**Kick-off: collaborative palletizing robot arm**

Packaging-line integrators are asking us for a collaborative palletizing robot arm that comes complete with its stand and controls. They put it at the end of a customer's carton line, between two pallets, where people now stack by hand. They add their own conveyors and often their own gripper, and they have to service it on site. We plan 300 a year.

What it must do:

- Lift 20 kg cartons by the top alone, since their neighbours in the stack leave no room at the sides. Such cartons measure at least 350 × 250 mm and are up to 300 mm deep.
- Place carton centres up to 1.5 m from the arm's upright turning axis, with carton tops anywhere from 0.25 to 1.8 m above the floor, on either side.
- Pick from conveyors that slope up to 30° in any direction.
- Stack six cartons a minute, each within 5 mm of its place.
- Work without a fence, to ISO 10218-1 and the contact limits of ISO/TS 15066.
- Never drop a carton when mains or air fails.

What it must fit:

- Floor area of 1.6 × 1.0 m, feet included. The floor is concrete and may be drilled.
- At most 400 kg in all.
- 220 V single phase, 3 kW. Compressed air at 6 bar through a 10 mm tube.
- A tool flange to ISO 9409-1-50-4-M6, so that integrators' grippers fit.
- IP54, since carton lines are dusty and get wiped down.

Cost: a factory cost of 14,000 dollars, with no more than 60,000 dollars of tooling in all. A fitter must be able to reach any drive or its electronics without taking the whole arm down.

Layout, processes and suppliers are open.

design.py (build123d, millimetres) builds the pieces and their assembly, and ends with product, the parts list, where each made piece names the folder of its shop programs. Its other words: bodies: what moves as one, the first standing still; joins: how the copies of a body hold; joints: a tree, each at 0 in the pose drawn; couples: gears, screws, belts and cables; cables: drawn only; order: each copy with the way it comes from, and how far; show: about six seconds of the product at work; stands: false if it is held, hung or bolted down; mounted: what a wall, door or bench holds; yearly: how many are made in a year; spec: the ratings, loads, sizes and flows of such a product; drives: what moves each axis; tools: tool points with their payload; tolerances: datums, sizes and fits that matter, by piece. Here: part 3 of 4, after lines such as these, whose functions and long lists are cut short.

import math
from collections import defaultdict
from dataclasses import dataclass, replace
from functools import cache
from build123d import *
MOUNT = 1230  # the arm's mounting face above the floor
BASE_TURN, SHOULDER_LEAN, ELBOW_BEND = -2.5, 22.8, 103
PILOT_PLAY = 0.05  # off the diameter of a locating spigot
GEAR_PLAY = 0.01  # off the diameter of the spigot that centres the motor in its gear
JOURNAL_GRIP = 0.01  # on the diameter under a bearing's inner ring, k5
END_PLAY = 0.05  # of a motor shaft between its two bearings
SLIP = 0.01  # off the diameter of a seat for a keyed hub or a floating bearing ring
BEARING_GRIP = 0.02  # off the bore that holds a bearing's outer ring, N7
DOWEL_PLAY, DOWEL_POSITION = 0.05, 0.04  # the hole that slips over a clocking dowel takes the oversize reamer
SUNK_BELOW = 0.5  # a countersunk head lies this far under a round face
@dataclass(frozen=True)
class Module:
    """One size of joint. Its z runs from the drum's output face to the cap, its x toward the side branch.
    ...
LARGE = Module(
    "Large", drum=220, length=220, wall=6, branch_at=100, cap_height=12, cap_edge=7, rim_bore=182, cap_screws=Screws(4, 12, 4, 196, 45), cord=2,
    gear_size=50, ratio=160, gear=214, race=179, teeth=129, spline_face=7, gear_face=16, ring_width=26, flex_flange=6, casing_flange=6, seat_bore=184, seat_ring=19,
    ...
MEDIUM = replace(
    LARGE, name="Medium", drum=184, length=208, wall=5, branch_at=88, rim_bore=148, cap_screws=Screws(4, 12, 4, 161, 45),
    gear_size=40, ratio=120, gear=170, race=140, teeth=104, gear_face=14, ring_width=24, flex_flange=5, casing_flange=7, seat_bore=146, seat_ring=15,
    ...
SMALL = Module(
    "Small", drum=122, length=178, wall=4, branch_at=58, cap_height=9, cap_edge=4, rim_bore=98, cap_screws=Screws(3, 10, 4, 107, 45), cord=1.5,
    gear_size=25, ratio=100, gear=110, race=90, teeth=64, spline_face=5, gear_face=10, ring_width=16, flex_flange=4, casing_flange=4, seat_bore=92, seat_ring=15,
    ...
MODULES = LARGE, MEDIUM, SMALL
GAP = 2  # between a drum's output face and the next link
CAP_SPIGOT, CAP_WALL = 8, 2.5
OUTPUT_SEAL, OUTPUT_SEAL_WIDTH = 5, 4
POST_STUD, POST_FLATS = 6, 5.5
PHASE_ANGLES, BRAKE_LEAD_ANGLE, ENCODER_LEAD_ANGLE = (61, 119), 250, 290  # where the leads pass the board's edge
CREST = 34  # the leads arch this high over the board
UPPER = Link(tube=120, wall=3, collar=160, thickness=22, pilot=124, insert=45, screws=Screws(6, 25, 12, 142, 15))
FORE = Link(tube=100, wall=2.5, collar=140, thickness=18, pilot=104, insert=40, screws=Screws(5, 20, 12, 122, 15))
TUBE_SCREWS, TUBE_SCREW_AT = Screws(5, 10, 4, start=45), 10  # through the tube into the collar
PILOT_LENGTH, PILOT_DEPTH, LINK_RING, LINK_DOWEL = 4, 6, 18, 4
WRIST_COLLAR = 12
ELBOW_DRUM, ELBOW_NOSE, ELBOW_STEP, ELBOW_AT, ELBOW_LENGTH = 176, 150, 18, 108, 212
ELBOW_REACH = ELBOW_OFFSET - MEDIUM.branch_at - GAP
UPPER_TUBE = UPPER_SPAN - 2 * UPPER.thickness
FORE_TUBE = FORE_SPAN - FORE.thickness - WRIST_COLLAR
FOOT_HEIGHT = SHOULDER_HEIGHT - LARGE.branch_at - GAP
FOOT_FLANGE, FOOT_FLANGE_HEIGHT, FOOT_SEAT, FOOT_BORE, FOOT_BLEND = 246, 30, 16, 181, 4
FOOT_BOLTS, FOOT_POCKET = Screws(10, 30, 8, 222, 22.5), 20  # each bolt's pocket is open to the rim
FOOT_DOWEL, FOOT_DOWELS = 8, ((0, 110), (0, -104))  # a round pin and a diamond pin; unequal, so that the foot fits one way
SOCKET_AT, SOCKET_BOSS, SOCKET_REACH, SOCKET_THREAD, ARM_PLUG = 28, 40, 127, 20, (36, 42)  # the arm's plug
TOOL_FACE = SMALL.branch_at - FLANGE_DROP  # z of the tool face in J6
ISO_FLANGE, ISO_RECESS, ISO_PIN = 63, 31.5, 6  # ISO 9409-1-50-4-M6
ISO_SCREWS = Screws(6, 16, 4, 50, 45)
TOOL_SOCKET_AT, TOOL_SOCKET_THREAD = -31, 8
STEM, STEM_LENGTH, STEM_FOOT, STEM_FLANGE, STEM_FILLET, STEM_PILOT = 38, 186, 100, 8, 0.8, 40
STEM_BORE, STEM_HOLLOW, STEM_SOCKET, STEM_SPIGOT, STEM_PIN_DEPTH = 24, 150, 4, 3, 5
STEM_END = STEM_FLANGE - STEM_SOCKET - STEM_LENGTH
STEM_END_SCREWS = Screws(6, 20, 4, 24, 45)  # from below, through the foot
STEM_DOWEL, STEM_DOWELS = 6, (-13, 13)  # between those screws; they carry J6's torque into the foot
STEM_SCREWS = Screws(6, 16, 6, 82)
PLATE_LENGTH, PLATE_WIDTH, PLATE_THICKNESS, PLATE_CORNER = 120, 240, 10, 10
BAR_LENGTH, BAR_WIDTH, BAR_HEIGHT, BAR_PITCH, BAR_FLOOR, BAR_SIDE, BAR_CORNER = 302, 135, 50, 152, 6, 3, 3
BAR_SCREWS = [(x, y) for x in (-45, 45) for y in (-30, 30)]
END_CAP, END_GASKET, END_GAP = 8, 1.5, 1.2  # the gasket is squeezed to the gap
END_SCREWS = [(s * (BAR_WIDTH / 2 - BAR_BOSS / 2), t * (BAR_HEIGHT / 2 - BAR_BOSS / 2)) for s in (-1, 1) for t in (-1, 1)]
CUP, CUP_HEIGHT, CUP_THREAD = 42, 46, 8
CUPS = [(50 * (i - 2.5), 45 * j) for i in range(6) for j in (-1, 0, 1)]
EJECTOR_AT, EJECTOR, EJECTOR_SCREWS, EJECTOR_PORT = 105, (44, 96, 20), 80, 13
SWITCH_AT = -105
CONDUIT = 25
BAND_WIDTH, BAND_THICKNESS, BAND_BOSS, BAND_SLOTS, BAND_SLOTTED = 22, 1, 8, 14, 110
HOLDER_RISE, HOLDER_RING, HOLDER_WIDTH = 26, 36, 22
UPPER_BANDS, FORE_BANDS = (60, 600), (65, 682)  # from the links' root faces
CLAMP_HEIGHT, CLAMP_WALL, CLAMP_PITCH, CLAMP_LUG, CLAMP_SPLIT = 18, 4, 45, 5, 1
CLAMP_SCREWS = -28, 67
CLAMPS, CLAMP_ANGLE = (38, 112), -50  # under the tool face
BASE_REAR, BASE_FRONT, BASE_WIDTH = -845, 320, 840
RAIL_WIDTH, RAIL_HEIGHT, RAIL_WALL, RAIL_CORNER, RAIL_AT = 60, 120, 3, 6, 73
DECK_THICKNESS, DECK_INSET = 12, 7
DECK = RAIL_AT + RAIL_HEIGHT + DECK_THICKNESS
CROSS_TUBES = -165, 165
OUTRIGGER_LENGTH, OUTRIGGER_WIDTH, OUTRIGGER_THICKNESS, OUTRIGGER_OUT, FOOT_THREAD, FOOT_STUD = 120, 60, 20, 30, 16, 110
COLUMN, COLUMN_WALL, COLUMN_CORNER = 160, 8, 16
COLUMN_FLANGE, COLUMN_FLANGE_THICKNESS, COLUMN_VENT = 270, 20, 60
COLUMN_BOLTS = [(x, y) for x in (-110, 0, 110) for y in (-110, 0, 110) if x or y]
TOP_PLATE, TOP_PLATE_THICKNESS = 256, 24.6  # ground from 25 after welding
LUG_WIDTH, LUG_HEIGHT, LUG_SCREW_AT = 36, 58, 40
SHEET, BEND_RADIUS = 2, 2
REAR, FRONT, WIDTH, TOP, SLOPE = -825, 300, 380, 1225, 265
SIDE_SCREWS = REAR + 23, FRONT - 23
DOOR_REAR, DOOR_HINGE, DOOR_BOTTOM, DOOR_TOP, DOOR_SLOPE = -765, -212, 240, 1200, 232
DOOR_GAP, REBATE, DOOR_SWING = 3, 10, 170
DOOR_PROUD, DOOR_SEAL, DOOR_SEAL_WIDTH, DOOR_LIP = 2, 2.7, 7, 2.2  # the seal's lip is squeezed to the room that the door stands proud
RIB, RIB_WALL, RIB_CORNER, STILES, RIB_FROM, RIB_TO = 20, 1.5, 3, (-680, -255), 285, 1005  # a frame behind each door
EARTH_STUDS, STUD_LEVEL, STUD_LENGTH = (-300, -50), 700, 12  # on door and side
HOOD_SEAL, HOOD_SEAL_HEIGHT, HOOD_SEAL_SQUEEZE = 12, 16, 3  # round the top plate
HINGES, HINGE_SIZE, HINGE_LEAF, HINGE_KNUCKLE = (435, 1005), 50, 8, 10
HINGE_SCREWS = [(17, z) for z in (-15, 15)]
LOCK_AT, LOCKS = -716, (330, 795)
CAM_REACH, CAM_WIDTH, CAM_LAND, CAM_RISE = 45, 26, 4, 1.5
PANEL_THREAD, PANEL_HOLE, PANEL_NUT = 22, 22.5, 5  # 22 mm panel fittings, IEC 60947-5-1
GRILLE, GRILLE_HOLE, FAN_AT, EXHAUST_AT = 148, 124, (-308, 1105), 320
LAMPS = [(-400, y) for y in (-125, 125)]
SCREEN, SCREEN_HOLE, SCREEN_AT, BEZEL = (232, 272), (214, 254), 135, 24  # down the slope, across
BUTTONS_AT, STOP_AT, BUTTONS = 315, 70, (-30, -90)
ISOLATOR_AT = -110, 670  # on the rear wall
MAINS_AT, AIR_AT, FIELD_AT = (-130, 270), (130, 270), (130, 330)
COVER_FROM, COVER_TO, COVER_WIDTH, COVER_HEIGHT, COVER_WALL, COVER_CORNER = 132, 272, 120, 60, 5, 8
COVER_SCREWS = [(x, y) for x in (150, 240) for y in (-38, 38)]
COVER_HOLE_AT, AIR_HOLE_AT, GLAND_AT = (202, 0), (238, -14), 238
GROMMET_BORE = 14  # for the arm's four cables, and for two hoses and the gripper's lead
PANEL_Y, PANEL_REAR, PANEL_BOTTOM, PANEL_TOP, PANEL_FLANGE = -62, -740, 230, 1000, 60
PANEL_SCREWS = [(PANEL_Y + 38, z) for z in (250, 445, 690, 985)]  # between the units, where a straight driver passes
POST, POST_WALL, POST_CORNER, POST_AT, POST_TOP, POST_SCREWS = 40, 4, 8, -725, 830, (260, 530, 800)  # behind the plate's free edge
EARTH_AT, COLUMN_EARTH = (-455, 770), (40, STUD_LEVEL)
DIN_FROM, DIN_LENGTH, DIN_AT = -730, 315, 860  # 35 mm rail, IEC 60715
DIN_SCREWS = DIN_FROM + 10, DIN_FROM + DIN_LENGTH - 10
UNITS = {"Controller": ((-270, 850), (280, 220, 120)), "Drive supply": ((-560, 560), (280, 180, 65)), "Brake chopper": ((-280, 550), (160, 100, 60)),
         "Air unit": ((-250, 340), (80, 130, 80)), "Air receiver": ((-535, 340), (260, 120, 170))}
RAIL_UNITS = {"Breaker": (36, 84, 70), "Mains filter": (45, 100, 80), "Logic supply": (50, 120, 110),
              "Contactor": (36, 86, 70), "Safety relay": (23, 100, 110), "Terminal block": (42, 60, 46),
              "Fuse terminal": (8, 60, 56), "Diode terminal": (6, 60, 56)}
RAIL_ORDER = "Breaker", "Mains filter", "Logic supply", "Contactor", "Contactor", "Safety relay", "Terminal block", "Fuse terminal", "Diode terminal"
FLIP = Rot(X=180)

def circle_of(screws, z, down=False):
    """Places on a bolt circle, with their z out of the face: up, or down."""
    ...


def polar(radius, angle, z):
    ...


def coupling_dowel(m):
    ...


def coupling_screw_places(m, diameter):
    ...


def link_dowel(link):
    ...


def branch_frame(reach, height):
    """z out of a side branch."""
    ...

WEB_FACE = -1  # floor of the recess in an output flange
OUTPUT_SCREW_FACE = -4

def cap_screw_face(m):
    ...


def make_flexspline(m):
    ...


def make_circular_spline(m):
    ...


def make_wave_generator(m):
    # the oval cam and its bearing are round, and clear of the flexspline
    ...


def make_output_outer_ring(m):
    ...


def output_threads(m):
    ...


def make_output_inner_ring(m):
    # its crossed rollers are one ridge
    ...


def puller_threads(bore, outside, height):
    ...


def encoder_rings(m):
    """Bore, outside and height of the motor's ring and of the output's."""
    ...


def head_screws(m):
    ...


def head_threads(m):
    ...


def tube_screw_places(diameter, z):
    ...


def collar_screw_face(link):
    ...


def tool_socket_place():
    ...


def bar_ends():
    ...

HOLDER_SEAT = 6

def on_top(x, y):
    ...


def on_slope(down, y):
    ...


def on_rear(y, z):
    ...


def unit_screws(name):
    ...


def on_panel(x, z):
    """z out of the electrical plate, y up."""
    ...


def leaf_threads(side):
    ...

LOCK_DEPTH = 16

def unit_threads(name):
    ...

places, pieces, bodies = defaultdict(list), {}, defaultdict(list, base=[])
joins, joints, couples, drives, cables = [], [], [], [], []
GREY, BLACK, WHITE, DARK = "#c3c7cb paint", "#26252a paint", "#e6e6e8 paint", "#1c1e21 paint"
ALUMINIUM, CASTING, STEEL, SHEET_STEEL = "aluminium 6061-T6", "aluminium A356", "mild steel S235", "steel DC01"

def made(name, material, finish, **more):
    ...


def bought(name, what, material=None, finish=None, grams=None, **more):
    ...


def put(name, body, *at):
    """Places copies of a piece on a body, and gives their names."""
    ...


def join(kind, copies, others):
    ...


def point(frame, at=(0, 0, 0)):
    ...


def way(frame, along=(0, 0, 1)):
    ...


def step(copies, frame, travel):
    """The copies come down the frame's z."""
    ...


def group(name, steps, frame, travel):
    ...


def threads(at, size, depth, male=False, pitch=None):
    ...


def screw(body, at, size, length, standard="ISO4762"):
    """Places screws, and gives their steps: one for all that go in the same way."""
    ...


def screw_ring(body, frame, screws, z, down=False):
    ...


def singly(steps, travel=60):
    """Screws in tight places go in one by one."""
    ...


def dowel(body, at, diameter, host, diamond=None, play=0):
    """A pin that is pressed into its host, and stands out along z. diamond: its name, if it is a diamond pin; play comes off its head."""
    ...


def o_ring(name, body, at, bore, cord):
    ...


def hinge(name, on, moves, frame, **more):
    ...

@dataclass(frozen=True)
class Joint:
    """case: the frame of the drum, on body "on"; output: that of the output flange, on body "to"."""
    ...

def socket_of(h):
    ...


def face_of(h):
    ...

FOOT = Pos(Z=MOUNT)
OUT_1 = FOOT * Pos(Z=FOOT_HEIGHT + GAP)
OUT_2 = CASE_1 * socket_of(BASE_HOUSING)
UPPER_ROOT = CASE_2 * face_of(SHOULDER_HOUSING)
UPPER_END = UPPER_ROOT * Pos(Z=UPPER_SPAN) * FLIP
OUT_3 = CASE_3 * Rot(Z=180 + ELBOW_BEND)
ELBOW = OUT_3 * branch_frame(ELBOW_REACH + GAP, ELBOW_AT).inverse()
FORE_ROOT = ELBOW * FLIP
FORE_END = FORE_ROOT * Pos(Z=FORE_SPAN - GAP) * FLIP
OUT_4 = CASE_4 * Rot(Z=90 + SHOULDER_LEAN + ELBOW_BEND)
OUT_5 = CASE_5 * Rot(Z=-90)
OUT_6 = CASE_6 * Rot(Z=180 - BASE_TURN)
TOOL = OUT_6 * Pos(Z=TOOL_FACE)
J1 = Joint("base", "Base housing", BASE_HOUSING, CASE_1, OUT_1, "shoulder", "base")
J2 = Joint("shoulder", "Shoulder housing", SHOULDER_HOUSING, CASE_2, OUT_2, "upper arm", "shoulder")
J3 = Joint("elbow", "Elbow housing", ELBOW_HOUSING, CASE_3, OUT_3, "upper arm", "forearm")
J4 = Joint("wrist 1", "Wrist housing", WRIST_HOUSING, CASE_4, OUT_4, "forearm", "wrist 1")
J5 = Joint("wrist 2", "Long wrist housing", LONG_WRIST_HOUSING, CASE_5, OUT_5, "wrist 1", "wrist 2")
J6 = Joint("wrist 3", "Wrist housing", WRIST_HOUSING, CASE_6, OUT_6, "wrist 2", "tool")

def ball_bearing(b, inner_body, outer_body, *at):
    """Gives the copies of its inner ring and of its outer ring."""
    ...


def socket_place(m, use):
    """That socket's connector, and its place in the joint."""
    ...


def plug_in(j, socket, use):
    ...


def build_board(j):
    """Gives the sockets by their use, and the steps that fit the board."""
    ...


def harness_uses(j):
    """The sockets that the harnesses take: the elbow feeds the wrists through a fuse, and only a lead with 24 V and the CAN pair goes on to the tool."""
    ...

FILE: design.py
def build_joint(j, span, speed, carried_by_output=False):
    """Places a whole joint and lists its axis; gives the steps that put it together, and those that close it once its harnesses are in."""
    m, case, out, rotor_body = j.module, j.case, j.output, j.name + " rotor"
    size, front = m.name, case * FLIP
    gear = f"strain wave gear unit size {m.gear_size}, {m.ratio}:1, hollow hat type, with sealed crossed roller bearing {m.gear:g} mm"
    motor = f"frameless motor {m.stator:g} x {m.stack:g}, 48 V {m.watts} W, {m.motor_torque:g} N m"
    brake = f"spring-applied brake {m.brake_torque:g} N m, 24 V"
    share = lambda grams, part: round(grams * part)

    # motor: both bearings are pressed on the shaft, which then drops into the warmed casing; the seal goes in last
    casing = put(made(f"{size} motor casing", ALUMINIUM, "aluminium"), j.on, case)
    stator = put(bought(f"{size} stator", motor, "electrical steel M270-35A", "copper", share(m.motor_grams, 0.78)), j.on, case)
    seal = put(bought(f"Lip seal {m.journal:g}", f"rotary shaft seal {m.journal:g} x {m.lip_seal:g} x {m.lip_seal_width:g}", "rubber NBR", "black rubber"), j.on, case * Pos(Z=m.nose))
    shaft = put(made(f"{size} motor shaft", "alloy steel 42CrMo4", "steel"), rotor_body, case)
    rotor = put(bought(f"{size} rotor", motor, "steel", "blackened steel", share(m.motor_grams, 0.22)), rotor_body, case)
    inner, outer = ball_bearing(m.bearing, rotor_body, j.on, case * Pos(Z=m.front_bearing), case * Pos(Z=m.rear_bearing))
    tube_inner, tube_outer = ball_bearing(m.tube_bearing, j.to, rotor_body, case * Pos(Z=m.shaft_end - m.tube_bearing.width))
    shim = bought(f"Bearing shim {m.bearing.outside:g}", f"shim ring for a {m.bearing.outside:g} mm bore, chosen from a set for {END_PLAY} end play", "steel", "steel")
    shim = put(shim, j.on, case * Pos(Z=m.rear_bearing + m.bearing.width))
    flange = put(made(f"{size} rear flange", ALUMINIUM, "aluminium"), j.on, case)
    join("glue", stator, casing), join("glue", rotor, shaft)
    join("press", seal + outer[:1], casing), join("press", inner + tube_outer, shaft)
    spindle = [{"put": shaft}, step(rotor, case, m.length), step([inner[0], outer[0]], front, m.length), step([inner[1], outer[1]], case, m.length), step(tube_inner + tube_outer, case, 10)]
    pack = [{"put": casing}, step(stator, case, m.length), *group(j.name + " shaft", spindle, case, m.length), step(shim, case, 60), step(flange, case, 60)]
    pack += [*screw_ring(j.on, case, m.rear_screws, m.brake_face), step(seal, front, 40)]

    # brake and motor encoder
    magnet = put(bought(f"{size} brake magnet", brake, "steel", "zinc steel", share(m.brake_grams, 0.88), threads=threads(*head_threads(m))), j.on, case)
    disc = put(bought(f"{size} brake disc", brake, "steel", "#6b5a45 plastic", share(m.brake_grams, 0.12)), rotor_body, case)
    encoder, pullers = f"magnetic absolute encoder, {m.encoder:g} mm, 19 bit", [threads(*puller_threads(*sizes)) for sizes in encoder_rings(m)]
    motor_ring = put(bought(f"Motor encoder ring {m.encoder:g}", encoder + ", motor ring", "stainless steel 420", "black plastic", threads=pullers[0]), rotor_body, case * Pos(Z=m.brake_top + 1))
    head = put(bought(f"Encoder read head {m.encoder:g}", encoder + ", double read head, 5 V", "PBT-GF30", "green plastic"), j.on, case * Pos(Z=m.brake_top))
    post = bought(f"Board post {m.posts.length}", f"hexagon spacer M3 x {m.posts.length}, male and female", "brass C360", "brass",
                  threads=threads([Pos()], 3, POST_STUD, male=True) + threads([Pos(Z=m.posts.length)], 3, 8))
    join("glue", motor_ring, shaft)  # removable retaining compound, against a shoulder; the ring also keeps the brake's hub on its flat
    pack += [step(magnet + disc, case, 60), *screw_ring(j.on, case, m.brake_screws, m.brake_top), step(motor_ring, case, 20), step(head, case, 20),
             *screw_ring(j.on, case, head_screws(m), m.brake_top + 3), step(put(post, j.on, *[case * at for at in circle_of(m.posts, m.brake_face)]), case, 60)]

    # gear
    volumes = [make(m).volume for make in (make_flexspline, make_wave_generator, make_output_outer_ring, make_output_inner_ring, make_circular_spline)]
    grams = [share(m.gear_grams, volume / sum(volumes)) for volume in volumes]
    flexspline = put(bought(f"{size} flexspline", gear, "steel", "steel", grams[0]), j.on, case)
    generator = put(bought(f"{size} wave generator", gear, "steel", "blackened steel", grams[1]), rotor_body, case)
    rest = [*put(bought(f"{size} crossed roller bearing outer ring", gear, "steel", "steel", grams[2]), j.on, case),
            *put(bought(f"{size} crossed roller bearing inner ring", gear, "steel", "steel", grams[3], threads=threads(*output_threads(m))), j.to, out),
            *put(bought(f"{size} circular spline", gear, "steel", "blackened steel", grams[4]), j.to, out)]
    clip = put(bought(f"Circlip {m.hub_seat:g}", f"circlip DIN 471, {m.hub_seat:g} x {m.clip:g}", "spring steel", "blackened steel", flexible=True), rotor_body, case * Pos(Z=m.cam_face - m.clip))
    pack += [step(flexspline + generator + rest, front, 60), step(clip, front, 10)]

    # into the housing; output, board and cap
    housing = put(made(j.housing_name, CASTING, GREY), j.on, case)
    output_seal = bought(f"{size} output seal", f"thin-section rotary shaft seal {m.output_track:g} x {m.gear:g} x {OUTPUT_SEAL_WIDTH}, greased", "rubber NBR", "black rubber")
    output_seal = put(output_seal, j.on, case * Pos(Z=OUTPUT_SEAL_WIDTH) * FLIP)
    output = put(made(f"{size} output flange", ALUMINIUM, "aluminium"), j.to, out)
    tube = put(made(f"{size} wire tube", ALUMINIUM, "aluminium"), j.to, out)
    output_ring = put(bought(f"Output encoder ring {m.encoder:g}", encoder + ", output ring", "stainless steel 420", "black plastic", threads=pullers[1]), j.to, out * Pos(Z=m.tube_end - 5))
    join("press", output, tube), join("press", output_seal, housing)
    join("glue", output_ring, tube)  # removable retaining compound, against a shoulder
    steps = [{"put": housing}, *group(j.name + " drive", pack, front, m.length + 20), *screw_ring(j.on, case, m.gear_screws, m.gear_face, down=True), step(output_seal, front, 10)]
    steps += group(j.name + " output", [{"put": output}, step(tube, case, 20), dowel(j.to, out * coupling_dowel(m) * FLIP, m.dowel, output)], front, m.length)
    steps += [*screw_ring(j.to, out, m.output_screws, OUTPUT_SCREW_FACE, down=True), step(output_ring, case, 60)]
    sockets, fit_board = build_board(j)
    steps += fit_board + [plug_in(j, sockets[use], use) for use in ("motor", "brake", "encoders")]
    cap = put(made(f"{size} cap", ALUMINIUM, GREY), j.on, case)  # its O-ring is greased
    closing = [plug_in(j, sockets[use], use) for use in harness_uses(j)]
    closing += group(j.name + " cap", [{"put": cap}, o_ring(f"{size} cap seal", j.on, case * Pos(Z=m.rim - CAP_SPIGOT / 2), m.rim_bore, m.cord)], case, 30)
    closing += screw_ring(j.on, case, m.cap_screws, cap_screw_face(m))

    # the flexspline is held, so the circular spline turns once to ratio + 1 turns of the rotor
    parent, child, driven, turns = (j.to, j.on, flexspline, -m.ratio - 1) if carried_by_output else (j.on, j.to, rest[-1:], m.ratio + 1)
    hinge(j.name, parent, child, case * Pos(Z=m.branch_at), range=span)
    hinge(rotor_body, j.on, rotor_body, case)
    couples.append({"follows": rotor_body, "drive": j.name, "ratio": turns, "between": generator + driven, "unit": True})
    drives.append({"joint": j.name, "by": stator + rotor, "rated": m.rated, "peak": m.gear_peak, "speed": speed, "brake": True})
    return steps, closing


def couple(m, body, frame):
    """The ring of screws through a socket into the spigot in it, and the band that covers them."""
    screws = m.coupling_screws
    steps = screw(body, [frame * at for at in coupling_screw_places(m, m.band - 2 * SUNK_BELOW)], screws.size, screws.length, "ISO10642")
    return steps + [{"put": put(made(f"{m.name} seal band", "rubber EPDM", "#bcc0c4 rubber"), body, frame), "in_place": "opened"}]


def build_link(link, body, tube_name, length, root, ends, bands, angle):
    """A tube between two collars, with the bands and holders of the conduit. ends: (piece, its frame, its spigot's z) twice."""
    tube = put(made(tube_name, ALUMINIUM, BLACK), body, root * Pos(Z=link.thickness))
    steps, collars = [{"put": tube}], []
    for name, frame, z in ends:
        collars += put(made(name, ALUMINIUM, BLACK), body, frame)
        steps += [step(collars[-1:], frame * FLIP, link.insert + 10), *screw(body, [frame * at for at in tube_screw_places(link.tube, z)], TUBE_SCREWS.size, TUBE_SCREWS.length, "ISO7380")]
    join("glue", collars, tube)
    boss = branch_frame(link.tube / 2 + BAND_THICKNESS + BAND_BOSS, 0)
    band = bought(f"Band {link.tube:g}", f"worm-drive band clamp {link.tube:g} x {BAND_WIDTH} with M6 boss", "stainless steel 304", "chrome", flexible=True, threads=threads([boss], 6, BAND_BOSS))
    later, holders = [], []
    for z in bands:
        frame = root * Pos(Z=z) * Rot(Z=angle)
        seat = frame * Pos(X=boss.position.X)
        copy = put(band, body, frame)
        join("clamp", copy, tube)
        # the band is opened, laid round the tube and screwed shut
        later += [{"put": copy, "in_place": "opened"}, step(put(bought("Conduit holder", f"closed holder for {CONDUIT} mm conduit, M6 fixing", "PA6", "black plastic"), body, seat), frame * boss, 20),
                  *screw(body, [frame * boss * Pos(Z=HOLDER_SEAT)], 6, 12, "ISO7380")]
        holders.append(seat * Pos(X=HOLDER_RISE))
    return collars, steps, later, holders


# ---------------------------------------------------------------- base and pedestal
MIDDLE, RAIL_Z = (BASE_REAR + BASE_FRONT) / 2, RAIL_AT + RAIL_HEIGHT / 2
ABOVE, BELOW, BEHIND = Location(), FLIP, Rot(Y=-90)
SIDES = 1, -1
OUTRIGGERS = [Pos(end + out * OUTRIGGER_OUT, side * (BASE_WIDTH / 2 - RAIL_WIDTH)) * Rot(Z=90 + 90 * out) for end, out in ((BASE_REAR, -1), (BASE_FRONT, 1)) for side in SIDES]


def upright(side, depth=0, thickness=SHEET):
    """A sheet's place on that side, so far under the cabinet's skin."""
    return Pos(Y=side * (WIDTH / 2 - depth) + (thickness if side < 0 else 0)) * Plane.XZ.location


def on_side(side, x, z):
    return Plane((x, side * WIDTH / 2, z), x_dir=(1, 0, 0), z_dir=(0, side, 0)).location


def earth_stud(body, frame, host):
    """A stud that is welded on before coating and masked, and the nut that holds the wires' ring terminals."""
    stud = put(bought("Weld stud", f"weld stud ISO 13918 PT M5 x {STUD_LENGTH}", "steel", "copper", threads=threads([Pos(Z=STUD_LENGTH)], 5, STUD_LENGTH - 1, male=True)), body, frame)
    join("weld", stud, host)
    return [step(stud, frame, 15), step(put(bought("Earth stud nut", "ISO7040 M5"), body, frame * Pos(Z=1)), frame, 15)]


COLUMN_STUD = Pos(-COLUMN / 2, *COLUMN_EARTH) * BEHIND


def side_stud(side):
    return on_side(side, EARTH_STUDS[1], STUD_LEVEL) * Pos(Z=-SHEET) * FLIP


def door_stud(side):
    return on_side(side, EARTH_STUDS[0], STUD_LEVEL) * Pos(Z=DOOR_PROUD - SHEET) * FLIP


def build_base():
    welded = lambda name, *at: put(made(name, STEEL, DARK), "base", *at)
    deck = welded("Deck", Pos(Z=DECK - DECK_THICKNESS))
    rails = welded("Base rail", *[Pos(MIDDLE, side * (BASE_WIDTH - RAIL_WIDTH) / 2, RAIL_Z) * Rot(Z=90 - 90 * side) for side in SIDES])
    ends = welded("Base end", Pos(BASE_REAR + RAIL_WIDTH / 2, 0, RAIL_Z) * Rot(Z=90), Pos(BASE_FRONT - RAIL_WIDTH / 2, 0, RAIL_Z) * Rot(Z=-90))
    crosses = welded("Base cross tube", *[Pos(x, 0, RAIL_Z) * Rot(Z=90) for x in CROSS_TUBES])
    outriggers = welded("Outrigger", *[at * Pos(Z=RAIL_AT - OUTRIGGER_THICKNESS) for at in OUTRIGGERS])
    pieces["Outrigger"]["threads"] = threads([Pos(Z=OUTRIGGER_THICKNESS)], FOOT_THREAD, OUTRIGGER_THICKNESS)
    lugs = welded("Cabinet lug", *[Pos(x, side * (WIDTH / 2 - SHEET) + (DECK_THICKNESS if side < 0 else 0), DECK) * Plane.XZ.location for x in SIDE_SCREWS for side in SIDES])
    post = welded("Plate post", Pos(POST_AT, PANEL_Y - POST / 2, DECK) * BEHIND)
    foot = bought("Levelling foot", f"bolt-down levelling foot M{FOOT_THREAD} x {FOOT_STUD}", "steel", "blackened steel", threads=threads([Pos(Z=FOOT_STUD)], FOOT_THREAD, FOOT_STUD - 20, male=True))
    feet = put(foot, "base", *OUTRIGGERS)
    nuts = put(bought("Foot lock nut", f"ISO4032 M{FOOT_THREAD}"), "base", *[at * Pos(Z=RAIL_AT) for at in OUTRIGGERS])
    join("weld", ends + crosses, rails), join("weld", rails + ends + crosses + lugs + post, deck)  # MIG fillet welds
    join("weld", outriggers[:2], ends[:1]), join("weld", outriggers[2:], ends[1:])
    frame = [{"put": rails}, step(crosses, ABOVE, 160), step(ends, ABOVE, 160), step(deck, ABOVE, 30), step(outriggers, BELOW, 30), step(lugs + post, ABOVE, 70), step(feet, BELOW, 70), step(nuts, ABOVE, 50)]

    flange = welded("Column flange", Pos(Z=DECK))
    column = welded("Column", Pos(Z=DECK + COLUMN_FLANGE_THICKNESS) * BEHIND)
    plate = welded("Top plate", Pos(Z=MOUNT - TOP_PLATE_THICKNESS))
    join("weld", flange + plate, column)
    pedestal = [{"put": column}, step(flange, BELOW, 30), step(plate, ABOVE, 30), *[dowel("base", FOOT * Pos(*at), FOOT_DOWEL, plate, diamond="Diamond pin" if k else None) for k, at in enumerate(FOOT_DOWELS)]]
    pedestal += screw("base", [COLUMN_STUD], 6, 12)  # for the earth wire
    bolts = screw("base", [Pos(*at, DECK + COLUMN_FLANGE_THICKNESS) for at in COLUMN_BOLTS], 12, 35)
    return feet, frame + group("pedestal", pedestal, ABOVE, 100) + singly(bolts)


# ---------------------------------------------------------------- cabinet
def rail_place(index):
    """Rail units stand side by side from the rail's rear end."""
    before = sum(RAIL_UNITS[name][0] + 1 for name in RAIL_ORDER[:index])
    return on_panel(DIN_FROM + 22 + before + RAIL_UNITS[RAIL_ORDER[index]][0] / 2, DIN_AT)


RATINGS = {  # what is bought, grams, finish
    "Controller": ("robot controller 24 V 60 W, with CAN master, I/O and 48 V terminals with fuses of 63 A and 3 A", 4500, "#3b4046 paint"),
    "Drive supply": ("power supply 220 V to 48 V, 3000 W, 62 A, with soft start, current limit, fan and thermal cut-out", 4000, "aluminium"),
    "Brake chopper": ("brake chopper 54 V with 300 W resistor and thermal cut-out", 1200, "aluminium"),
    "Air unit": ("air filter regulator 6 bar with shut-off and vent valve, 24 V pressure switch and two 6 mm outlets", 650, "#4b6fa8 paint"),
    "Air receiver": ("air receiver 5 l, 16 bar, with check valve in its inlet and drain", 2000, "aluminium"),
    "Breaker": ("circuit breaker, two poles, C16, 220 V 16 A", 240, "white plastic"),
    "Mains filter": ("mains filter 250 V 16 A", 400, "aluminium"),
    "Logic supply": ("power supply 220 V to 24 V, 240 W, 10 A", 700, "aluminium"),
    "Contactor": ("safety contactor, two poles, 230 V 25 A, with mirror contact, coil 24 V with diode", 330, "#55595e plastic"),
    "Safety relay": ("two-channel safety relay 24 V, with scanner input, monitored reset, feedback loop and four safety contacts", 220, "yellow plastic"),
    "Terminal block": ("terminal block with earth terminals, 32 A", 150, "#9a9d9f plastic"),
    "Fuse terminal": ("fuse terminal with a 5 x 20 quick fuse, 2 A, IEC 60127-2", 20, "black plastic"),
    "Diode terminal": ("terminal with a rectifier diode 1N5408, 3 A", 12, "#9a9d9f plastic"),
}


def build_electrical_plate():
    steps = [{"put": put(made("Electrical plate", "galvanised steel DX51D", "zinc steel"), "base", Location())}]
    outward = on_panel(0, 0)
    for name, (middle, _) in UNITS.items():
        what, grams, finish = RATINGS[name]
        frame = on_panel(*middle)
        steps += [step(put(bought(name, what, "aluminium", finish, grams, threads=threads(*unit_threads(name))), "base", frame), frame, 20),
                  *screw("base", [frame * Pos(*at, -SHEET) * FLIP for at in unit_screws(name)], 5, 10, "ISO7380")]
    rail = put(bought("Mounting rail", f"top hat rail 35 x 7.5 x {DIN_LENGTH}", "steel", "zinc steel"), "base", on_panel(DIN_FROM + DIN_LENGTH / 2, DIN_AT))
    nuts = put(bought("Lock nut M5", "ISO7040 M5"), "base", *[on_panel(x, DIN_AT) * Pos(Z=-SHEET) * FLIP for x in DIN_SCREWS])
    steps += [step(rail, outward, 20), *screw("base", [on_panel(x, DIN_AT) * Pos(Z=1) for x in DIN_SCREWS], 5, 10, "ISO7380"), step(nuts, outward * FLIP, 15)]
    earth = on_panel(*EARTH_AT)
    steps += [*screw("base", [earth * Pos(Z=-SHEET) * FLIP], 5, 12, "ISO7380"), step(put(bought("Earth stud nut", "ISO7040 M5"), "base", earth), earth, 15)]
    for index, name in reversed(list(enumerate(RAIL_ORDER))):
        what, grams, finish = RATINGS[name]
        unit = put(bought(name, what + ", with rail clip", "PC-ABS V0", finish, grams), "base", rail_place(index))
        join("clamp", unit, rail)
        steps.append(step(unit, BEHIND, DIN_LENGTH))
    way_in = {"put": ["@electrical plate"], "path": [[0, 15, 40], [-20, 0, 0], [0, BASE_WIDTH / 2 + 100, 0]]}
    return [{"group": "electrical plate", "steps": steps}, way_in, *screw("base", [Pos(-COLUMN / 2 - SHEET, y, z) * BEHIND for y, z in PANEL_SCREWS], 6, 12),
            *screw("base", [on_panel(POST_AT, z) for z in POST_SCREWS], 5, 10, "ISO7380")]


def panel_thread(length):
    return threads([Pos()], PANEL_THREAD, length, male=True, pitch=1.5)


def panel_fitting(name, body, frame, behind="Panel nut", wall=SHEET):
    """A 22 mm fitting from the front of a sheet, and its nut or switch block from behind."""
    # the toothed sealing washer under its head is not drawn
    return [step(put(name, body, frame), frame, 40), step(put(behind, body, frame * Pos(Z=-wall) * FLIP), frame * FLIP, 25)]


def snap_in(name, body, frame, host):
    unit = put(name, body, frame)
    join("snap", unit, host)
    return unit, step(unit, frame, 70)


def build_cabinet():
    female = lambda depth: threads([FLIP], PANEL_THREAD, depth, pitch=1.5)
    bought("Panel nut", "panel nut M22 x 1.5", "brass C360", "nickel", threads=female(PANEL_NUT))
    bought("Stop contact block", "contact block, two NC contacts, 24 V 3 A", "PA6 V0", "black plastic", 30, threads=female(18))
    bought("Isolator switch", "load break switch, two poles, 220 V 25 A", "PA6 V0", "#55595e plastic", 120, threads=female(18))
    bought("Stop button", "emergency stop button, 40 mm mushroom head", "PC", "#c0281e plastic", 40, threads=panel_thread(16))
    bought("Isolator handle", "lockable isolator handle, 66 mm", "PC", "#8e1c20 plastic", 80, threads=panel_thread(16))
    bought("Push button", "push button 22 mm, NO, 24 V", "stainless steel 304", "chrome", 35, threads=panel_thread(30))
    bought("Mains gland", "cable gland M22 with cord grip", "PA6", "black plastic", threads=panel_thread(12))
    bought("Air inlet", "bulkhead push-in union, 10 mm tube", "brass C360", "nickel", threads=panel_thread(20))
    bought("Field socket", "panel socket M12, 12 poles, keyed, 24 V 1.5 A, in a 22 mm adapter", "brass C360", "nickel", threads=panel_thread(14))
    bought("Conduit gland", "elbow gland M22 for 25 mm conduit", "PA6", "black plastic", threads=panel_thread(12))
    lamp, screen = "LED dome lamp 50 mm, green, 24 V 2 W", "touchscreen 10 inch, 24 V 12 W"
    bought("Lamp base", lamp, "PC", "#33443a plastic", 40, threads=panel_thread(22))

    sheet = lambda name, *at: put(made(name, SHEET_STEEL, WHITE), "base", *at)
    hood = sheet("Hood", Location())
    front = sheet("Front panel", Pos(FRONT - SHEET, 0, DECK) * Plane.YZ.location)
    join("weld", front, hood)  # TIG corner seams, ground flush; the door frames are spot-welded
    steps = [{"put": hood}, step(front, BELOW, 20)]
    for side in SIDES:
        control, column, frame = sheet("Control side", upright(side)), sheet("Column side", upright(side)), sheet("Door frame", upright(side, SHEET))
        join("weld", control + column, frame + hood), join("weld", column, front)
        steps += group(f"side {side}", [{"put": frame}, step(control + column, on_side(side, 0, 0), 20), *earth_stud("base", side_stud(side), column)], on_side(side, 0, 0), 20)

    for at in LAMPS:
        fitting = panel_fitting("Lamp base", "base", on_top(*at))
        fitting[0]["put"] += put(bought("Lamp dome", lamp, "PC", "#8dffa8 plastic", 15), "base", on_top(*at))
        steps += fitting
    for y in BUTTONS:
        steps += panel_fitting("Push button", "base", on_slope(BUTTONS_AT, y))
    steps += panel_fitting("Stop button", "base", on_slope(BUTTONS_AT, STOP_AT), "Stop contact block")
    steps += panel_fitting("Isolator handle", "base", on_rear(*ISOLATOR_AT), "Isolator switch")
    steps += panel_fitting("Mains gland", "base", on_rear(*MAINS_AT)) + panel_fitting("Air inlet", "base", on_rear(*AIR_AT)) + panel_fitting("Field socket", "base", on_rear(*FIELD_AT))
    _, fit_screen = snap_in(bought("Touchscreen", screen, "PC-ABS", "#34343a plastic", 1100), "base", on_slope(SCREEN_AT, 0), hood)
    fit_screen["put"] += put(bought("Screen glass", screen, "glass", "#9aa0a8 plastic", 150), "base", on_slope(SCREEN_AT, 0))
    steps += [fit_screen, snap_in(bought("Exhaust grille", "exhaust filter grille 148 mm, IP54", "ABS V0", "#d5d6d8 plastic", 150), "base", on_rear(0, EXHAUST_AT), hood)[1]]

    middle = Pos(Z=TOP + COVER_HEIGHT / 2)
    cover = put(made("Plug cover", STEEL, DARK), "base", middle)
    plug = put(bought("Cover end plug", "ribbed tube plug 120 x 60", "LDPE", "black plastic"), "base", middle * Pos(X=COVER_TO))
    grommet = bought("Cover grommet", f"split grommet {GROMMET_BORE} x {PANEL_HOLE} x {SHEET + COVER_WALL}", "rubber EPDM", "black rubber")
    grommets = put(grommet, "base", *[on_top(*at) * Pos(Z=-SHEET) for at in (COVER_HOLE_AT, AIR_HOLE_AT)])
    seal = put(bought("Hood seal", f"self-adhesive EPDM foam strip {HOOD_SEAL} x {HOOD_SEAL_HEIGHT}", "foam", "black rubber"), "base", on_top(0, 0) * Pos(Z=-SHEET))
    join("glue", seal, hood)
    join("press", plug, cover)
    steps += [*group("plug cover", [{"put": cover}, *panel_fitting("Conduit gland", "base", GLAND, wall=COVER_WALL)], ABOVE, 40),
              *screw("base", [on_top(*at) * Pos(Z=-SHEET) * FLIP for at in COVER_SCREWS], 5, 8, "ISO7380"), step(grommets, BELOW, 15), step(seal, BELOW, 25)]
    for side in SIDES:
        steps += build_door(side)
    screws = screw("base", [on_side(side, x, DECK + LUG_SCREW_AT) for x in SIDE_SCREWS for side in SIDES], 8, 16, "ISO7380")
    return group("cabinet", steps, ABOVE, MOUNT) + screws, [step(plug, Rot(Y=90), 20)]


GLAND = Plane((GLAND_AT, -COVER_WIDTH / 2, TOP + COVER_HEIGHT / 2), x_dir=(-1, 0, 0), z_dir=(0, -1, 0)).location

def build_door(side):
    name = "left door" if side > 0 else "right door"
    outward, inward = on_side(side, 0, 0), on_side(side, 0, 0) * FLIP
    door = put(made("Door" if side > 0 else "Fan door", SHEET_STEEL, WHITE), name, upright(side, -DOOR_PROUD))
    behind = side * (WIDTH / 2 + DOOR_PROUD - SHEET - RIB / 2)
    stiles = put(made("Door stile", STEEL, WHITE), name, *[Pos(x, behind, RIB_FROM) * BEHIND for x in STILES])
    rails = put(made("Door rail", STEEL, WHITE), name, *[Pos(STILES[0] + RIB / 2, behind, z) for z in (RIB_FROM + RIB / 2, RIB_TO - RIB / 2)])
    strip = f"self-adhesive lip seal of soft EPDM foam, {DOOR_SEAL_WIDTH} x {DOOR_SEAL}, closing force 30 N/m"
    seal = put(bought("Door seal" if side > 0 else "Fan door seal", strip, "foam", "black rubber"), name, upright(side, SHEET - DOOR_PROUD, 0))
    join("weld", stiles + rails, door), join("weld", rails, stiles), join("glue", seal, door)
    steps, fixed, leaves = [{"put": door}, step(stiles, inward, 25), step(rails, inward, 25), *earth_stud(name, door_stud(side), door), step(seal, inward, 10)], [], []
    on_door = lambda x, z: on_side(side, x, z) * Pos(Z=DOOR_PROUD)
    for z in HINGES:
        frame, what = on_side(side, DOOR_HINGE, z), "surface hinge 50 x 50 with 2 mm offset, rear fixing M5"
        moving = put(bought("Hinge door leaf", what, "zinc", "#7d7f80 paint", threads=threads(*leaf_threads(-1))), name, frame)
        leaves.append(put(bought("Hinge frame leaf", what, "zinc", "#7d7f80 paint", threads=threads(*leaf_threads(1))), "base", frame) + moving)
        steps += [step(leaves[-1], outward, 20), *screw(name, [frame * Pos(-x, y, DOOR_PROUD - SHEET) * FLIP for x, y in HINGE_SCREWS], 5, 8, "ISO7380")]
        fixed += singly(screw("base", [frame * Pos(x, y, -2 * SHEET) * FLIP for x, y in HINGE_SCREWS], 5, 12, "ISO7380"))
    if side < 0:
        steps.append(snap_in(bought("Filter fan", "filter fan 148 mm, 24 V 5 W, IP54", "ABS V0", "#cfd0d3 plastic", 450), name, on_door(*FAN_AT) * Rot(Z=90), door)[1])
    hinge(name, "base", name, Pos(DOOR_HINGE, side * (WIDTH / 2 + HINGE_LEAF), 0) * (FLIP if side > 0 else Rot()), range=[0, DOOR_SWING], holds_by="hand",
          after={f"{name} lock {k + 1}": 90 for k in range(len(LOCKS))})
    for k, z in enumerate(LOCKS):
        frame, lock, what = on_door(LOCK_AT, z), f"{name} lock {k + 1}", "quarter-turn cam lock M22, slotted"
        fitting = panel_fitting(bought("Lock body", what, "zinc", "#55595e paint", threads=panel_thread(LOCK_DEPTH - 0.1)), name, frame)
        fitting[0]["put"] += put(bought("Lock spindle", what, "zinc", "#55595e paint", threads=threads([Pos(Z=-LOCK_DEPTH - 2.5) * FLIP], 5, 10)), lock, frame)
        cam = put(bought("Lock cam", f"cranked cam {CAM_REACH} mm for a cam lock, with ramps, greased", "steel", "zinc steel"), lock, frame)
        steps += fitting
        fixed += [step(cam, inward, 15), *singly(screw(lock, [frame * Pos(Z=-LOCK_DEPTH - 3) * FLIP], 5, 10, "ISO7380"))]
        hinge(lock, name, lock, frame, range=[0, 90], holds_by=fitting[0]["put"])
    return group(name, steps, outward, 80) + fixed


# ---------------------------------------------------------------- tool
PLATE = TOOL * Pos(Z=-STEM_LENGTH - PLATE_THICKNESS)
BARS = [PLATE * Pos(0, side * BAR_PITCH / 2, -BAR_HEIGHT / 2) for side in SIDES]
CLAMP_FRAMES = [TOOL * Pos(Z=-drop) * Rot(Z=CLAMP_ANGLE) for drop in CLAMPS]


def build_tool():
    down = TOOL * FLIP
    flange = put(made("Tool flange", ALUMINIUM, GREY), "tool", OUT_6)
    socket = bought("Tool socket", "panel socket M8, 4 poles, keyed, 24 V 1 A", "brass C360", "nickel", threads=threads([Pos()], TOOL_SOCKET_THREAD, 10, male=True))
    steps = group("tool flange", [{"put": flange}, step(put(socket, "tool", OUT_6 * tool_socket_place()), OUT_6 * tool_socket_place(), 15)], down, 30) + couple(SMALL, "tool", OUT_6)
    stem = put(made("Stem", ALUMINIUM, "aluminium"), "tool", TOOL)
    pin = TOOL * Pos(ISO_SCREWS.circle / 2, 0, ISO_PIN - STEM_PIN_DEPTH) * Rot(Z=90)  # the pilot centres the stem, and the pin's lands only clock it
    dowels = [dowel("tool", TOOL * Pos(x, 0, STEM_END) * FLIP, STEM_DOWEL, stem) for x in STEM_DOWELS]
    steps += group("stem", [{"put": stem}, dowel("tool", pin, ISO_PIN, stem, diamond="Stem diamond pin", play=DOWEL_PLAY), *dowels], down, 20) + singly(screw_ring("tool", TOOL, ISO_SCREWS, -STEM_FLANGE, down=True))
    steps += [step(put(made("Stem foot", ALUMINIUM, "aluminium"), "tool", TOOL * Pos(Z=-STEM_LENGTH)), down, 15), *screw_ring("tool", TOOL, STEM_END_SCREWS, -STEM_LENGTH - STEM_SPIGOT, down=True)]

    gripper = [{"put": put(made("Tool plate", ALUMINIUM, "aluminium"), "tool", PLATE)}]
    cup = bought("Suction cup", f"bellows suction cup {CUP} mm, silicone, M8 nipple with flow valve", "silicone", "#1c44a8 rubber", 22, threads=threads([Pos(Z=BAR_FLOOR)], CUP_THREAD, BAR_FLOOR, male=True))
    ejector = bought("Ejector", "multistage vacuum ejector 6 bar, 180 l/min, with 24 V valves for supply (normally open) and blow-off, silencer and face seal", "aluminium", "#d9dadc plastic", 220)
    switch = bought("Vacuum switch", "vacuum switch 24 V, M8", "aluminium", "#9a9d9f plastic", 30, threads=threads([Pos()], CUP_THREAD, BAR_FLOOR, male=True))
    for k, frame in enumerate(BARS):  # the thread lock also seals the threads that open into a bar
        top, bar = frame * Pos(Z=BAR_HEIGHT / 2), [{"put": put(made("Suction bar", "aluminium 6063-T6", "aluminium"), "tool", frame)}]
        for end in bar_ends():
            face = frame * end * Pos(Z=END_GAP)
            bar += [step(put(made("End gasket", "rubber EPDM", "black rubber"), "tool", frame * end), face, 10), step(put(made("End cap", "acetal (POM)", "black plastic"), "tool", face), face, 20),
                    *screw("tool", [face * Pos(*at, END_CAP) for at in END_SCREWS], 4, 16, "ISO10642")]
        bar += [step(put(cup, "tool", *[frame * Pos(x, y, -BAR_HEIGHT / 2) for x, y in CUPS]), down, 20), step(put(ejector, "tool", top * Pos(X=EJECTOR_AT)), top, 20),
                *screw("tool", [top * Pos(EJECTOR_AT, side * EJECTOR_SCREWS / 2, EJECTOR[2]) for side in SIDES], 5, 25), step(put(switch, "tool", top * Pos(X=SWITCH_AT)), top, 20)]
        gripper += group(f"bar {k + 1}", bar, down, 60) + screw("tool", [top * Pos(*at, PLATE_THICKNESS) for at in BAR_SCREWS], 6, 16)
    steps += group("gripper", gripper, down, 40) + singly(screw_ring("tool", TOOL, STEM_SCREWS, STEM_FLANGE - STEM_LENGTH))

    for frame in CLAMP_FRAMES:
        halves = put(made("Stem clamp", "PA6", "black plastic"), "tool", frame, frame * FLIP)
        lugs, across = [frame * Pos(X=x) * Rot(X=-90) for x in CLAMP_SCREWS], frame * Rot(X=-90)
        nuts = put(bought("Lock nut M4", "ISO10511 M4"), "tool", *[at * FLIP * Pos(Z=CLAMP_LUG) for at in lugs])
        steps += [step(halves[:1], across, 40), step(halves[1:], across * FLIP, 40), *screw("tool", [at * Pos(Z=CLAMP_LUG) for at in lugs], 4, 16), step(nuts, across * FLIP, 15)]
    return steps


# ---------------------------------------------------------------- the arm
def build_arm():
    # With full load the shoulder bears 740 N m at a pallet's far corner, 1,350 out, and 1,070 stretched out level: both are under its lasting torque.
    # The base's crossed roller bearing takes 1,490 N m of tilt in service and 12,000 at rest; the shoulder's brake puts 1,610 on it at most.
    # Each brake holds one and a half times its axis's worst load, the wrists' 1.35 times with a carton 300 deep.
    # The speeds are each axis's own limit; with a load the controller shares out 2.4 of the supply's 3 kW.
    axes = [build_joint(J1, [-180 - BASE_TURN, 180 - BASE_TURN], 120, carried_by_output=True), build_joint(J2, [-90 - SHOULDER_LEAN, 90 - SHOULDER_LEAN], 120, carried_by_output=True),
            build_joint(J3, [-160 - ELBOW_BEND, 160 - ELBOW_BEND], 150), *[build_joint(j, [-180, 180], 180) for j in (J4, J5, J6)]]
    (base, shoulder, elbow, *wrists), closings = zip(*axes)

    socket = branch_frame(SOCKET_REACH, SOCKET_AT)
    plug = bought("Arm plug", "hybrid plug and socket with M20 mounting thread, keyed, 2 x 70 A and 8 signal poles", "brass C360", "black plastic", 250, threads=threads([Pos()], SOCKET_THREAD, 14, male=True, pitch=1.5))
    steps = [step(put(made("Foot", CASTING, GREY), "base", FOOT), ABOVE, 60), *screw_ring("base", FOOT, FOOT_BOLTS, FOOT_SEAT), step(put(plug, "base", FOOT * socket), socket, COVER_TO - 90)]
    steps += group("J1", base, OUT_1, 60) + couple(LARGE, "base", OUT_1)
    steps += group("J2", shoulder, OUT_2, 60) + couple(LARGE, "shoulder", OUT_2)

    ends = [("Upper arm collar", frame, UPPER.thickness) for frame in (UPPER_ROOT, UPPER_END)]
    collars, link, upper_bands, upper_holders = build_link(UPPER, "upper arm", "Upper arm tube", UPPER_TUBE, UPPER_ROOT, ends, UPPER_BANDS, -90)
    link += [dowel("upper arm", frame * link_dowel(UPPER) * FLIP, LINK_DOWEL, [collar]) for frame, collar in zip((UPPER_ROOT, UPPER_END), collars)]
    steps += group("upper arm", link, UPPER_ROOT, 30) + singly(screw_ring("upper arm", UPPER_ROOT, UPPER.screws, collar_screw_face(UPPER)), 200)
    steps += group("J3", elbow, UPPER_ROOT, 30) + singly(screw_ring("upper arm", UPPER_END, UPPER.screws, collar_screw_face(UPPER)))
    steps += [step(put(made("Elbow drum", CASTING, GREY), "forearm", ELBOW), OUT_3 * FLIP, 40), *couple(MEDIUM, "forearm", OUT_3)]

    ends = [("Forearm collar", FORE_ROOT, FORE.thickness), ("Wrist collar", FORE_END, WRIST_COLLAR - GAP)]
    collars, link, fore_bands, fore_holders = build_link(FORE, "forearm", "Forearm tube", FORE_TUBE, FORE_ROOT, ends, FORE_BANDS, 90)
    link += [dowel("forearm", FORE_ROOT * link_dowel(FORE) * FLIP, LINK_DOWEL, collars[:1]), dowel("forearm", FORE_END * coupling_dowel(SMALL) * FLIP, SMALL.dowel, collars[1:])]
    steps += group("forearm", link, FORE_ROOT, 30) + screw_ring("forearm", FORE_ROOT, FORE.screws, collar_screw_face(FORE))
    for name, wrist, frame, body in zip(("J4", "J5", "J6"), wrists, (FORE_END, OUT_4, OUT_5), ("forearm", "wrist 1", "wrist 2")):
        steps += group(name, wrist, frame * FLIP, 40) + couple(SMALL, body, frame)
    return steps + build_tool() + sum(closings, []) + upper_bands + fore_bands, upper_holders, fore_holders


# ---------------------------------------------------------------- sizes that are held closer than the general tolerance
def coupling_fits(m, frame, male):
    """Datums and features of a spigot or socket: its face, its register and its dowel."""
    return register_fits(frame * Pos(Z=-GAP), m.spigot, coupling_dowel(m).position.X, male)


def link_fits(link, frame, male):
    return register_fits(frame, link.pilot, link.screws.circle / 2, male)


def register_fits(face, diameter, dowel_at, male):
    register = point(face, (0, (diameter - PILOT_PLAY * male) / 2, -2))
    pin = {"at": point(face, (dowel_at, 0, 2 if male else -2)), "size": "H7", "position": DOWEL_POSITION}
    return {"general": "ISO 2768-mK", "datums": [point(face, (-dowel_at, 0, 0)), register], "features": [{"at": register, "size": "h7" if male else "H7", "ra": 1.6}, pin]}


def list_tolerances():
    fits = {"Foot": coupling_fits(LARGE, Pos(Z=FOOT_HEIGHT + GAP), False), "Elbow drum": coupling_fits(MEDIUM, branch_frame(ELBOW_REACH + GAP, ELBOW_AT), False),
            "Tool flange": coupling_fits(SMALL, Location(), False), "Wrist collar": coupling_fits(SMALL, Location(), True),
            "Upper arm collar": link_fits(UPPER, Location(), True), "Forearm collar": link_fits(FORE, Location(), True)}
    pins = lambda z: [{"at": [*at, z], "size": "H7", "position": 0.08} for at in FOOT_DOWELS]  # the diamond pin takes up their distance
    fits["Foot"]["features"] += pins(3)
    fits["Top plate"] = {"general": "ISO 2768-mK", "datums": [[0, TOP_PLATE / 4, TOP_PLATE_THICKNESS]], "features": pins(TOP_PLATE_THICKNESS - 3)}
    fits["Elbow drum"]["features"] += link_fits(FORE, FLIP, False)["features"]
    fits["Tool flange"]["features"] += [{"at": [0, ISO_RECESS / 2, TOOL_FACE + 3], "size": "H7"}, {"at": [0, ISO_FLANGE / 2, TOOL_FACE + 4], "size": "h8"},
                                        {"at": [ISO_SCREWS.circle / 2, 0, TOOL_FACE + 3], "size": "H7", "position": DOWEL_POSITION}]  # ISO 9409-1
    for name, face, register, inward in (("Stem", STEM_END, STEM, 2), ("Stem foot", STEM_FLANGE - STEM_SOCKET, STEM + PILOT_PLAY, -2)):
        fits[name] = {"general": "ISO 2768-mK", "datums": [[0, 0, face], [0, register / 2, face + 2]],
                      "features": [{"at": [x, 0, face + inward], "size": "H7", "position": DOWEL_POSITION / 2} for x in STEM_DOWELS]}  # two round pins share the play
    for j in (J1, J2, J3, J4, J5):
        h, m = j.housing, j.module
        fits[j.housing_name] = coupling_fits(h.mate, socket_of(h), False) if isinstance(h.mate, Module) else link_fits(h.mate, face_of(h), False)
        fits[j.housing_name]["features"].append({"at": [0, m.gear / 2, m.flex_face], "size": "H7", "ra": 1.6})
    for m in MODULES:
        register, seat = [0, (m.race - GEAR_PLAY) / 2, m.casing_face - 1], [0, (m.bearing.outside - BEARING_GRIP) / 2, m.floor - 3]
        journals = [[0, (m.journal + JOURNAL_GRIP) / 2, z + 3] for z in (m.front_bearing, m.rear_bearing)]
        fits[f"{m.name} output flange"] = coupling_fits(m, Location(), True)
        fits[f"{m.name} output flange"]["features"].append({"at": [0, m.output_track / 2, 2], "size": "h9", "ra": 0.8})
        fits[f"{m.name} motor casing"] = {"general": "ISO 2768-mK", "datums": [[0, m.gear_screws.circle / 2, m.casing_face], register],
                                          "features": [{"at": register, "size": "h6"}, {"at": seat, "size": "JS6", "position": 0.025, "ra": 0.8}]}
        fits[f"{m.name} motor shaft"] = {"general": "ISO 2768-mK", "datums": [[0, m.journal / 2 + 1, m.floor], journals[0]],
                                         "features": [*[{"at": at, "size": "js5"} for at in journals], {"at": [0, (m.hub_seat - SLIP) / 2, m.cam_to - 2], "size": "h5", "position": 0.01}]}
    return fits


FEET, base_steps = build_base()
plate_steps = build_electrical_plate()
cabinet_steps, closing_steps = build_cabinet()
arm_steps, UPPER_HOLDERS, FORE_HOLDERS = build_arm()
order = base_steps + plate_steps + cabinet_steps + arm_steps + closing_steps


# ================================================================ cables and hoses
# Rails
#   220 V, 16 A: cord -> isolator -> breaker -> mains filter -> logic supply, and through two contactors in series -> drive supply.
#   Earth: cord -> terminal block -> mains filter, logic supply, drive supply, electrical plate, column (and by it the arm), cabinet, and a strap to each door.
#   48 V, 50 A at peak, where the controller caps it, and 12 A on average: drive supply -> 63 A fuse -> two cores of 10 mm2 -> arm plug -> four wires of 2.5 mm2 a pole -> J1, J2, J3
#     -> 20 A fuse on J3's board -> one wire of 2.5 mm2 a pole -> J4, J5, J6. Nothing switches this rail: the supply's soft start charges the boards' 7 mF.
#     The brake chopper clamps it at 54 V.
#   24 V, 10 A, always on: logic supply -> controller, safety relay, touchscreen, lamps, fan; through a 2 A fuse and the signal lead to each board's logic and the tool socket.
#   5 V and 3.3 V: made on each board from 24 V or 48 V, for its encoders and microcontroller. 12 V: made from stop line A, for its gate drivers.
# Stop circuit, two channels: stop button (two NC contacts) and the scanner on the field socket -> safety relay, whose contacts open
#   stop line A, which feeds the gate drivers; stop line B, which gates their enable; the brake line, which feeds all six coils; and both contactors' coils.
#   The three lines come from the 3 A fuse on 48 V and run in the signal lead. So torque ends and the brakes close, even while a falling load keeps 48 V up.
#   They end on J6's board: the tool socket's lead has four cores (24 V, 0 V, CAN high and low), on poles 1 to 4 of its plug.
#   The contactors' mirror contacts lie in the relay's reset loop, with one push button; each board reports both stop lines.
#   The other button, while held, puts 24 V from the 2 A fuse on the brake line through the diode terminal: the screen then frees one joint at a time without drive power.
# Loads
#   Each motor: the three-phase bridge of its joint's board, by two wires a phase (2.5 mm2; wrists 0.75). Lasting and peak: J1, J2 44 and 62 A; J3 39 and 54 A; wrists 11 and 16 A.
#     Above 90 degrees a second, the drives of J1 and J2 weaken the field.
#   Each brake: the brake line and that board's switch, which pulses it down to 24 V, by two wires.
#   Each pair of encoders: that board's encoder socket, by a supply lead and a data lead. The boards share one CAN pair in the signal lead.
#   Ejector valves and vacuum switches: the controller's I/O, by the gripper's lead, which parts in four at the conduit's end.
#   The air unit's pressure switch, and the conveyor's and pallets' sensors on the field socket: the controller's I/O, by a lead each.
# Air, 6 bar: inlet -> check valve -> receiver -> air unit -> two hoses -> one ejector each -> its bar -> 18 cups. The 24 cups on a centred 350 x 250 carton hold 765 N at -0.6 bar.
#   A carton leaks, so the ejectors must keep running: their valves are open without current, and if the air fails the receiver feeds them for 5 s,
#   in which the pressure switch has the carton set down. The blow-off valves let it go.
# Each lead is drawn as one round cable, whatever its cores; hoses and lead are not drawn inside the conduit
# A harness is threaded with bare contacts, which are then pushed into their plug; ring terminals are not drawn
X, Y, Z, NX, NY, NZ = (1, 0, 0), (0, 1, 0), (0, 0, 1), (-1, 0, 0), (0, -1, 0), (0, 0, -1)
HARNESS, MAINS, EARTH, CONTROL, AIR = "#e07a1f plastic", "#5a3a22 plastic", "#9fc43a plastic", "#27408b plastic", "#2050d0 plastic"


def via(body, frame, *stations):
    """Points and directions of a cable, given in a frame."""
    return [[body, point(frame, at), way(frame, along)] for at, along in stations]


def back(stations):
    return [[body, at, [-v for v in along]] for body, at, along in reversed(stations)]


def cable(diameter, finish, stations):
    apart = [a for a, b in zip(stations, stations[1:]) if math.dist(a[1], b[1]) > 1]
    cables.append({"d": diameter, "finish": finish, "through": apart + stations[-1:]})


def arch(j, diameter, start, end):
    """Under the cap: up at start (x, y), over, and down into a plug at end."""
    radius, crest = Vector(0, 0, 3.2 * diameter), Vector(0, 0, j.module.board_top + CREST)
    a, b = Vector(start[0], start[1]) + crest, Vector(end.X, end.Y) + crest
    across = (b - a).normalized() * min(radius.Z, (b - a).length / 2)
    return via(j.on, j.case, (a - radius, Z), (a + across, across), (b - across, across), (b - radius, NZ), (end, NZ))


def round_board(j, diameter, angle, end):
    """Up past the board's edge, in under the cap's spigot, and over into a plug."""
    m = j.module
    edge = m.board.diameter / 2
    return via(j.on, j.case, *[(polar(edge + diameter / 2 + 0.6, angle, z), Z) for z in (m.board_at - 3, m.board_top)]) + arch(j, diameter, polar(edge - 6, angle, 0), end)


def poles(m, use, along=None, rows=None):
    """Where the wires enter a plug; a lead of several cores enters at their middle."""
    kind, at = socket_place(m, use)
    return [(at * spot * Pos(Z=kind.mated)).position for spot in GridLocations(kind.pitch, kind.pitch, along or kind.along, rows or kind.rows).local_locations]


# the cores of a harness, which lie loose side by side so that they can twist: diameter, finish, place in the bundle
SIGNAL_LEAD, POWER_WIRE, POLE_COLOURS = 4, 3.2, ("black plastic", "red plastic")
ARM_HARNESS = [(SIGNAL_LEAD, HARNESS, (0, 0)), *[(POWER_WIRE, POLE_COLOURS[k % 2], polar(4.3, 45 * k, 0)[:2]) for k in range(8)]]
WRIST_HARNESS = [(SIGNAL_LEAD, HARNESS, (0, 1.8)), *[(POWER_WIRE, POLE_COLOURS[k], (1.7 * side, -1.5)) for k, side in enumerate(SIDES)]]


@dataclass(frozen=True)
class End:
    """Where a harness enters a joint: by its wire tube, or by its branch."""

    joint: Joint
    by: str

    def trunk(self):
        """The bundle's middle, on its way in."""
        j, m = self.joint, self.joint.module
        if self.by == "tube":
            return via(j.to, j.output, ((0, 0, WEB_FACE - 1), Z)) + via(j.on, j.case, ((0, 0, m.board_top + 2), Z))
        gap, bend = (m.casing + m.drum - 2 * m.wall) / 4, 22
        return via(j.on, j.case, ((gap + bend, 0, m.branch_at), NX), ((gap, 0, m.branch_at + bend), Z), ((gap, 0, m.brake_face + 2), Z))

    def core(self, cores, k, last):
        """One core, from its last station in the bundle to its pole."""
        j, m, diameter = self.joint, self.joint.module, cores[k][0]
        pole = poles(m, f"{self.by} signal", 1, 1)[0] if k == 0 else poles(m, harness_uses(j)[0] if self.by == "tube" else "branch power")[k - 1]
        if self.by == "tube":
            return arch(j, diameter, point(j.case.inverse(), last[1]), pole)
        return round_board(j, diameter, math.degrees((k - (len(cores) - 1) / 2) * 3.6 / (m.board.diameter / 2 - 6)), pole)


def strand(trunk, offset):
    """The stations of one core, which keeps its place in the bundle round every bend."""
    heading, stations = Vector(trunk[0][2]), []
    aside = Plane((0, 0, 0), z_dir=heading).from_local_coords(offset)
    for body, at, along in trunk:
        if (bend := heading.cross(Vector(along))).length > 1e-4:
            aside = aside.rotate(Axis((0, 0, 0), bend), heading.get_angle(Vector(along)))
        heading = Vector(along)
        stations.append([body, point(Pos(aside), at), along])
    return stations


def harness(cores, start, between, end):
    """start and end are None where it is wired to a plug in a housing's wall."""
    trunk = (back(start.trunk()) if start else []) + between + (end.trunk() if end else [])
    for k, (diameter, finish, offset) in enumerate(cores):
        stations = strand(trunk, offset)
        cable(diameter, finish, (back(start.core(cores, k, stations[0])) if start else []) + stations + (end.core(cores, k, stations[-1]) if end else []))


def wire_arm():
    tube, branch = (lambda j: End(j, "tube")), (lambda j: End(j, "branch"))
    harness(ARM_HARNESS, None, via("base", FOOT, ((SOCKET_REACH - 14, 0, SOCKET_AT), NX), ((50, 0, SOCKET_AT), NX), ((0, 0, SOCKET_AT + 50), Z)), tube(J1))
    harness(ARM_HARNESS, branch(J1), [], tube(J2))
    harness(ARM_HARNESS, branch(J2), [], branch(J3))
    harness(WRIST_HARNESS, tube(J3), via("forearm", ELBOW, ((50, 0, ELBOW_AT), NX), ((0, 0, ELBOW_AT - 50), NZ)), branch(J4))
    harness(WRIST_HARNESS, tube(J4), [], branch(J5))
    harness(WRIST_HARNESS, tube(J5), [], branch(J6))
    to_socket = via("tool", OUT_6, ((0, 0, TOOL_SOCKET_AT + 20), NZ), ((-20, 0, TOOL_SOCKET_AT), NX), ((10 - SMALL.neck / 2, 0, TOOL_SOCKET_AT), NX))
    harness(ARM_HARNESS[:1], tube(J6), to_socket, None)
    for j in (J1, J2, J3, J4, J5, J6):
        m = j.module
        lead = lambda angle, *stations: via(j.on, j.case * Rot(Z=angle), *stations)
        apart = lambda diameter: math.degrees((diameter + 0.2) / (m.board.diameter / 2 - 6))
        for k, pole in enumerate(poles(m, "motor")):  # one wire of each phase passes each of the rear flange's two holes
            phase, angle = k // 2, PHASE_ANGLES[k % 2]
            x, y, _ = polar(0.58 * m.phase_wire, 120 * (phase - 1), 0)
            bundled = lead(angle, *[((m.lead_radius + x, y, z), Z) for z in (m.core_to + m.winding, m.brake_face + 2)])
            cable(m.phase_wire, ("red", "yellow", "black")[phase] + " plastic", bundled + round_board(j, m.phase_wire, angle + (phase - 1) * apart(m.phase_wire), pole))
        for side, coil, sensor in zip((-1, 1), poles(m, "brake"), poles(m, "encoders", 2)):
            angle = BRAKE_LEAD_ANGLE + side * apart(1.6) / 2
            cable(1.6, "blue plastic", lead(angle, ((m.brake / 2, 0, m.brake_top - 5), X)) + round_board(j, 1.6, angle, coil))
            angle, level = ENCODER_LEAD_ANGLE + side * apart(2) / 2, m.brake_top + 6
            cable(2, "grey plastic", lead(angle, ((m.encoder / 2 + 3, 0, level), X), ((m.board.diameter / 2 - 8, 0, level), X)) + round_board(j, 2, angle, sensor))
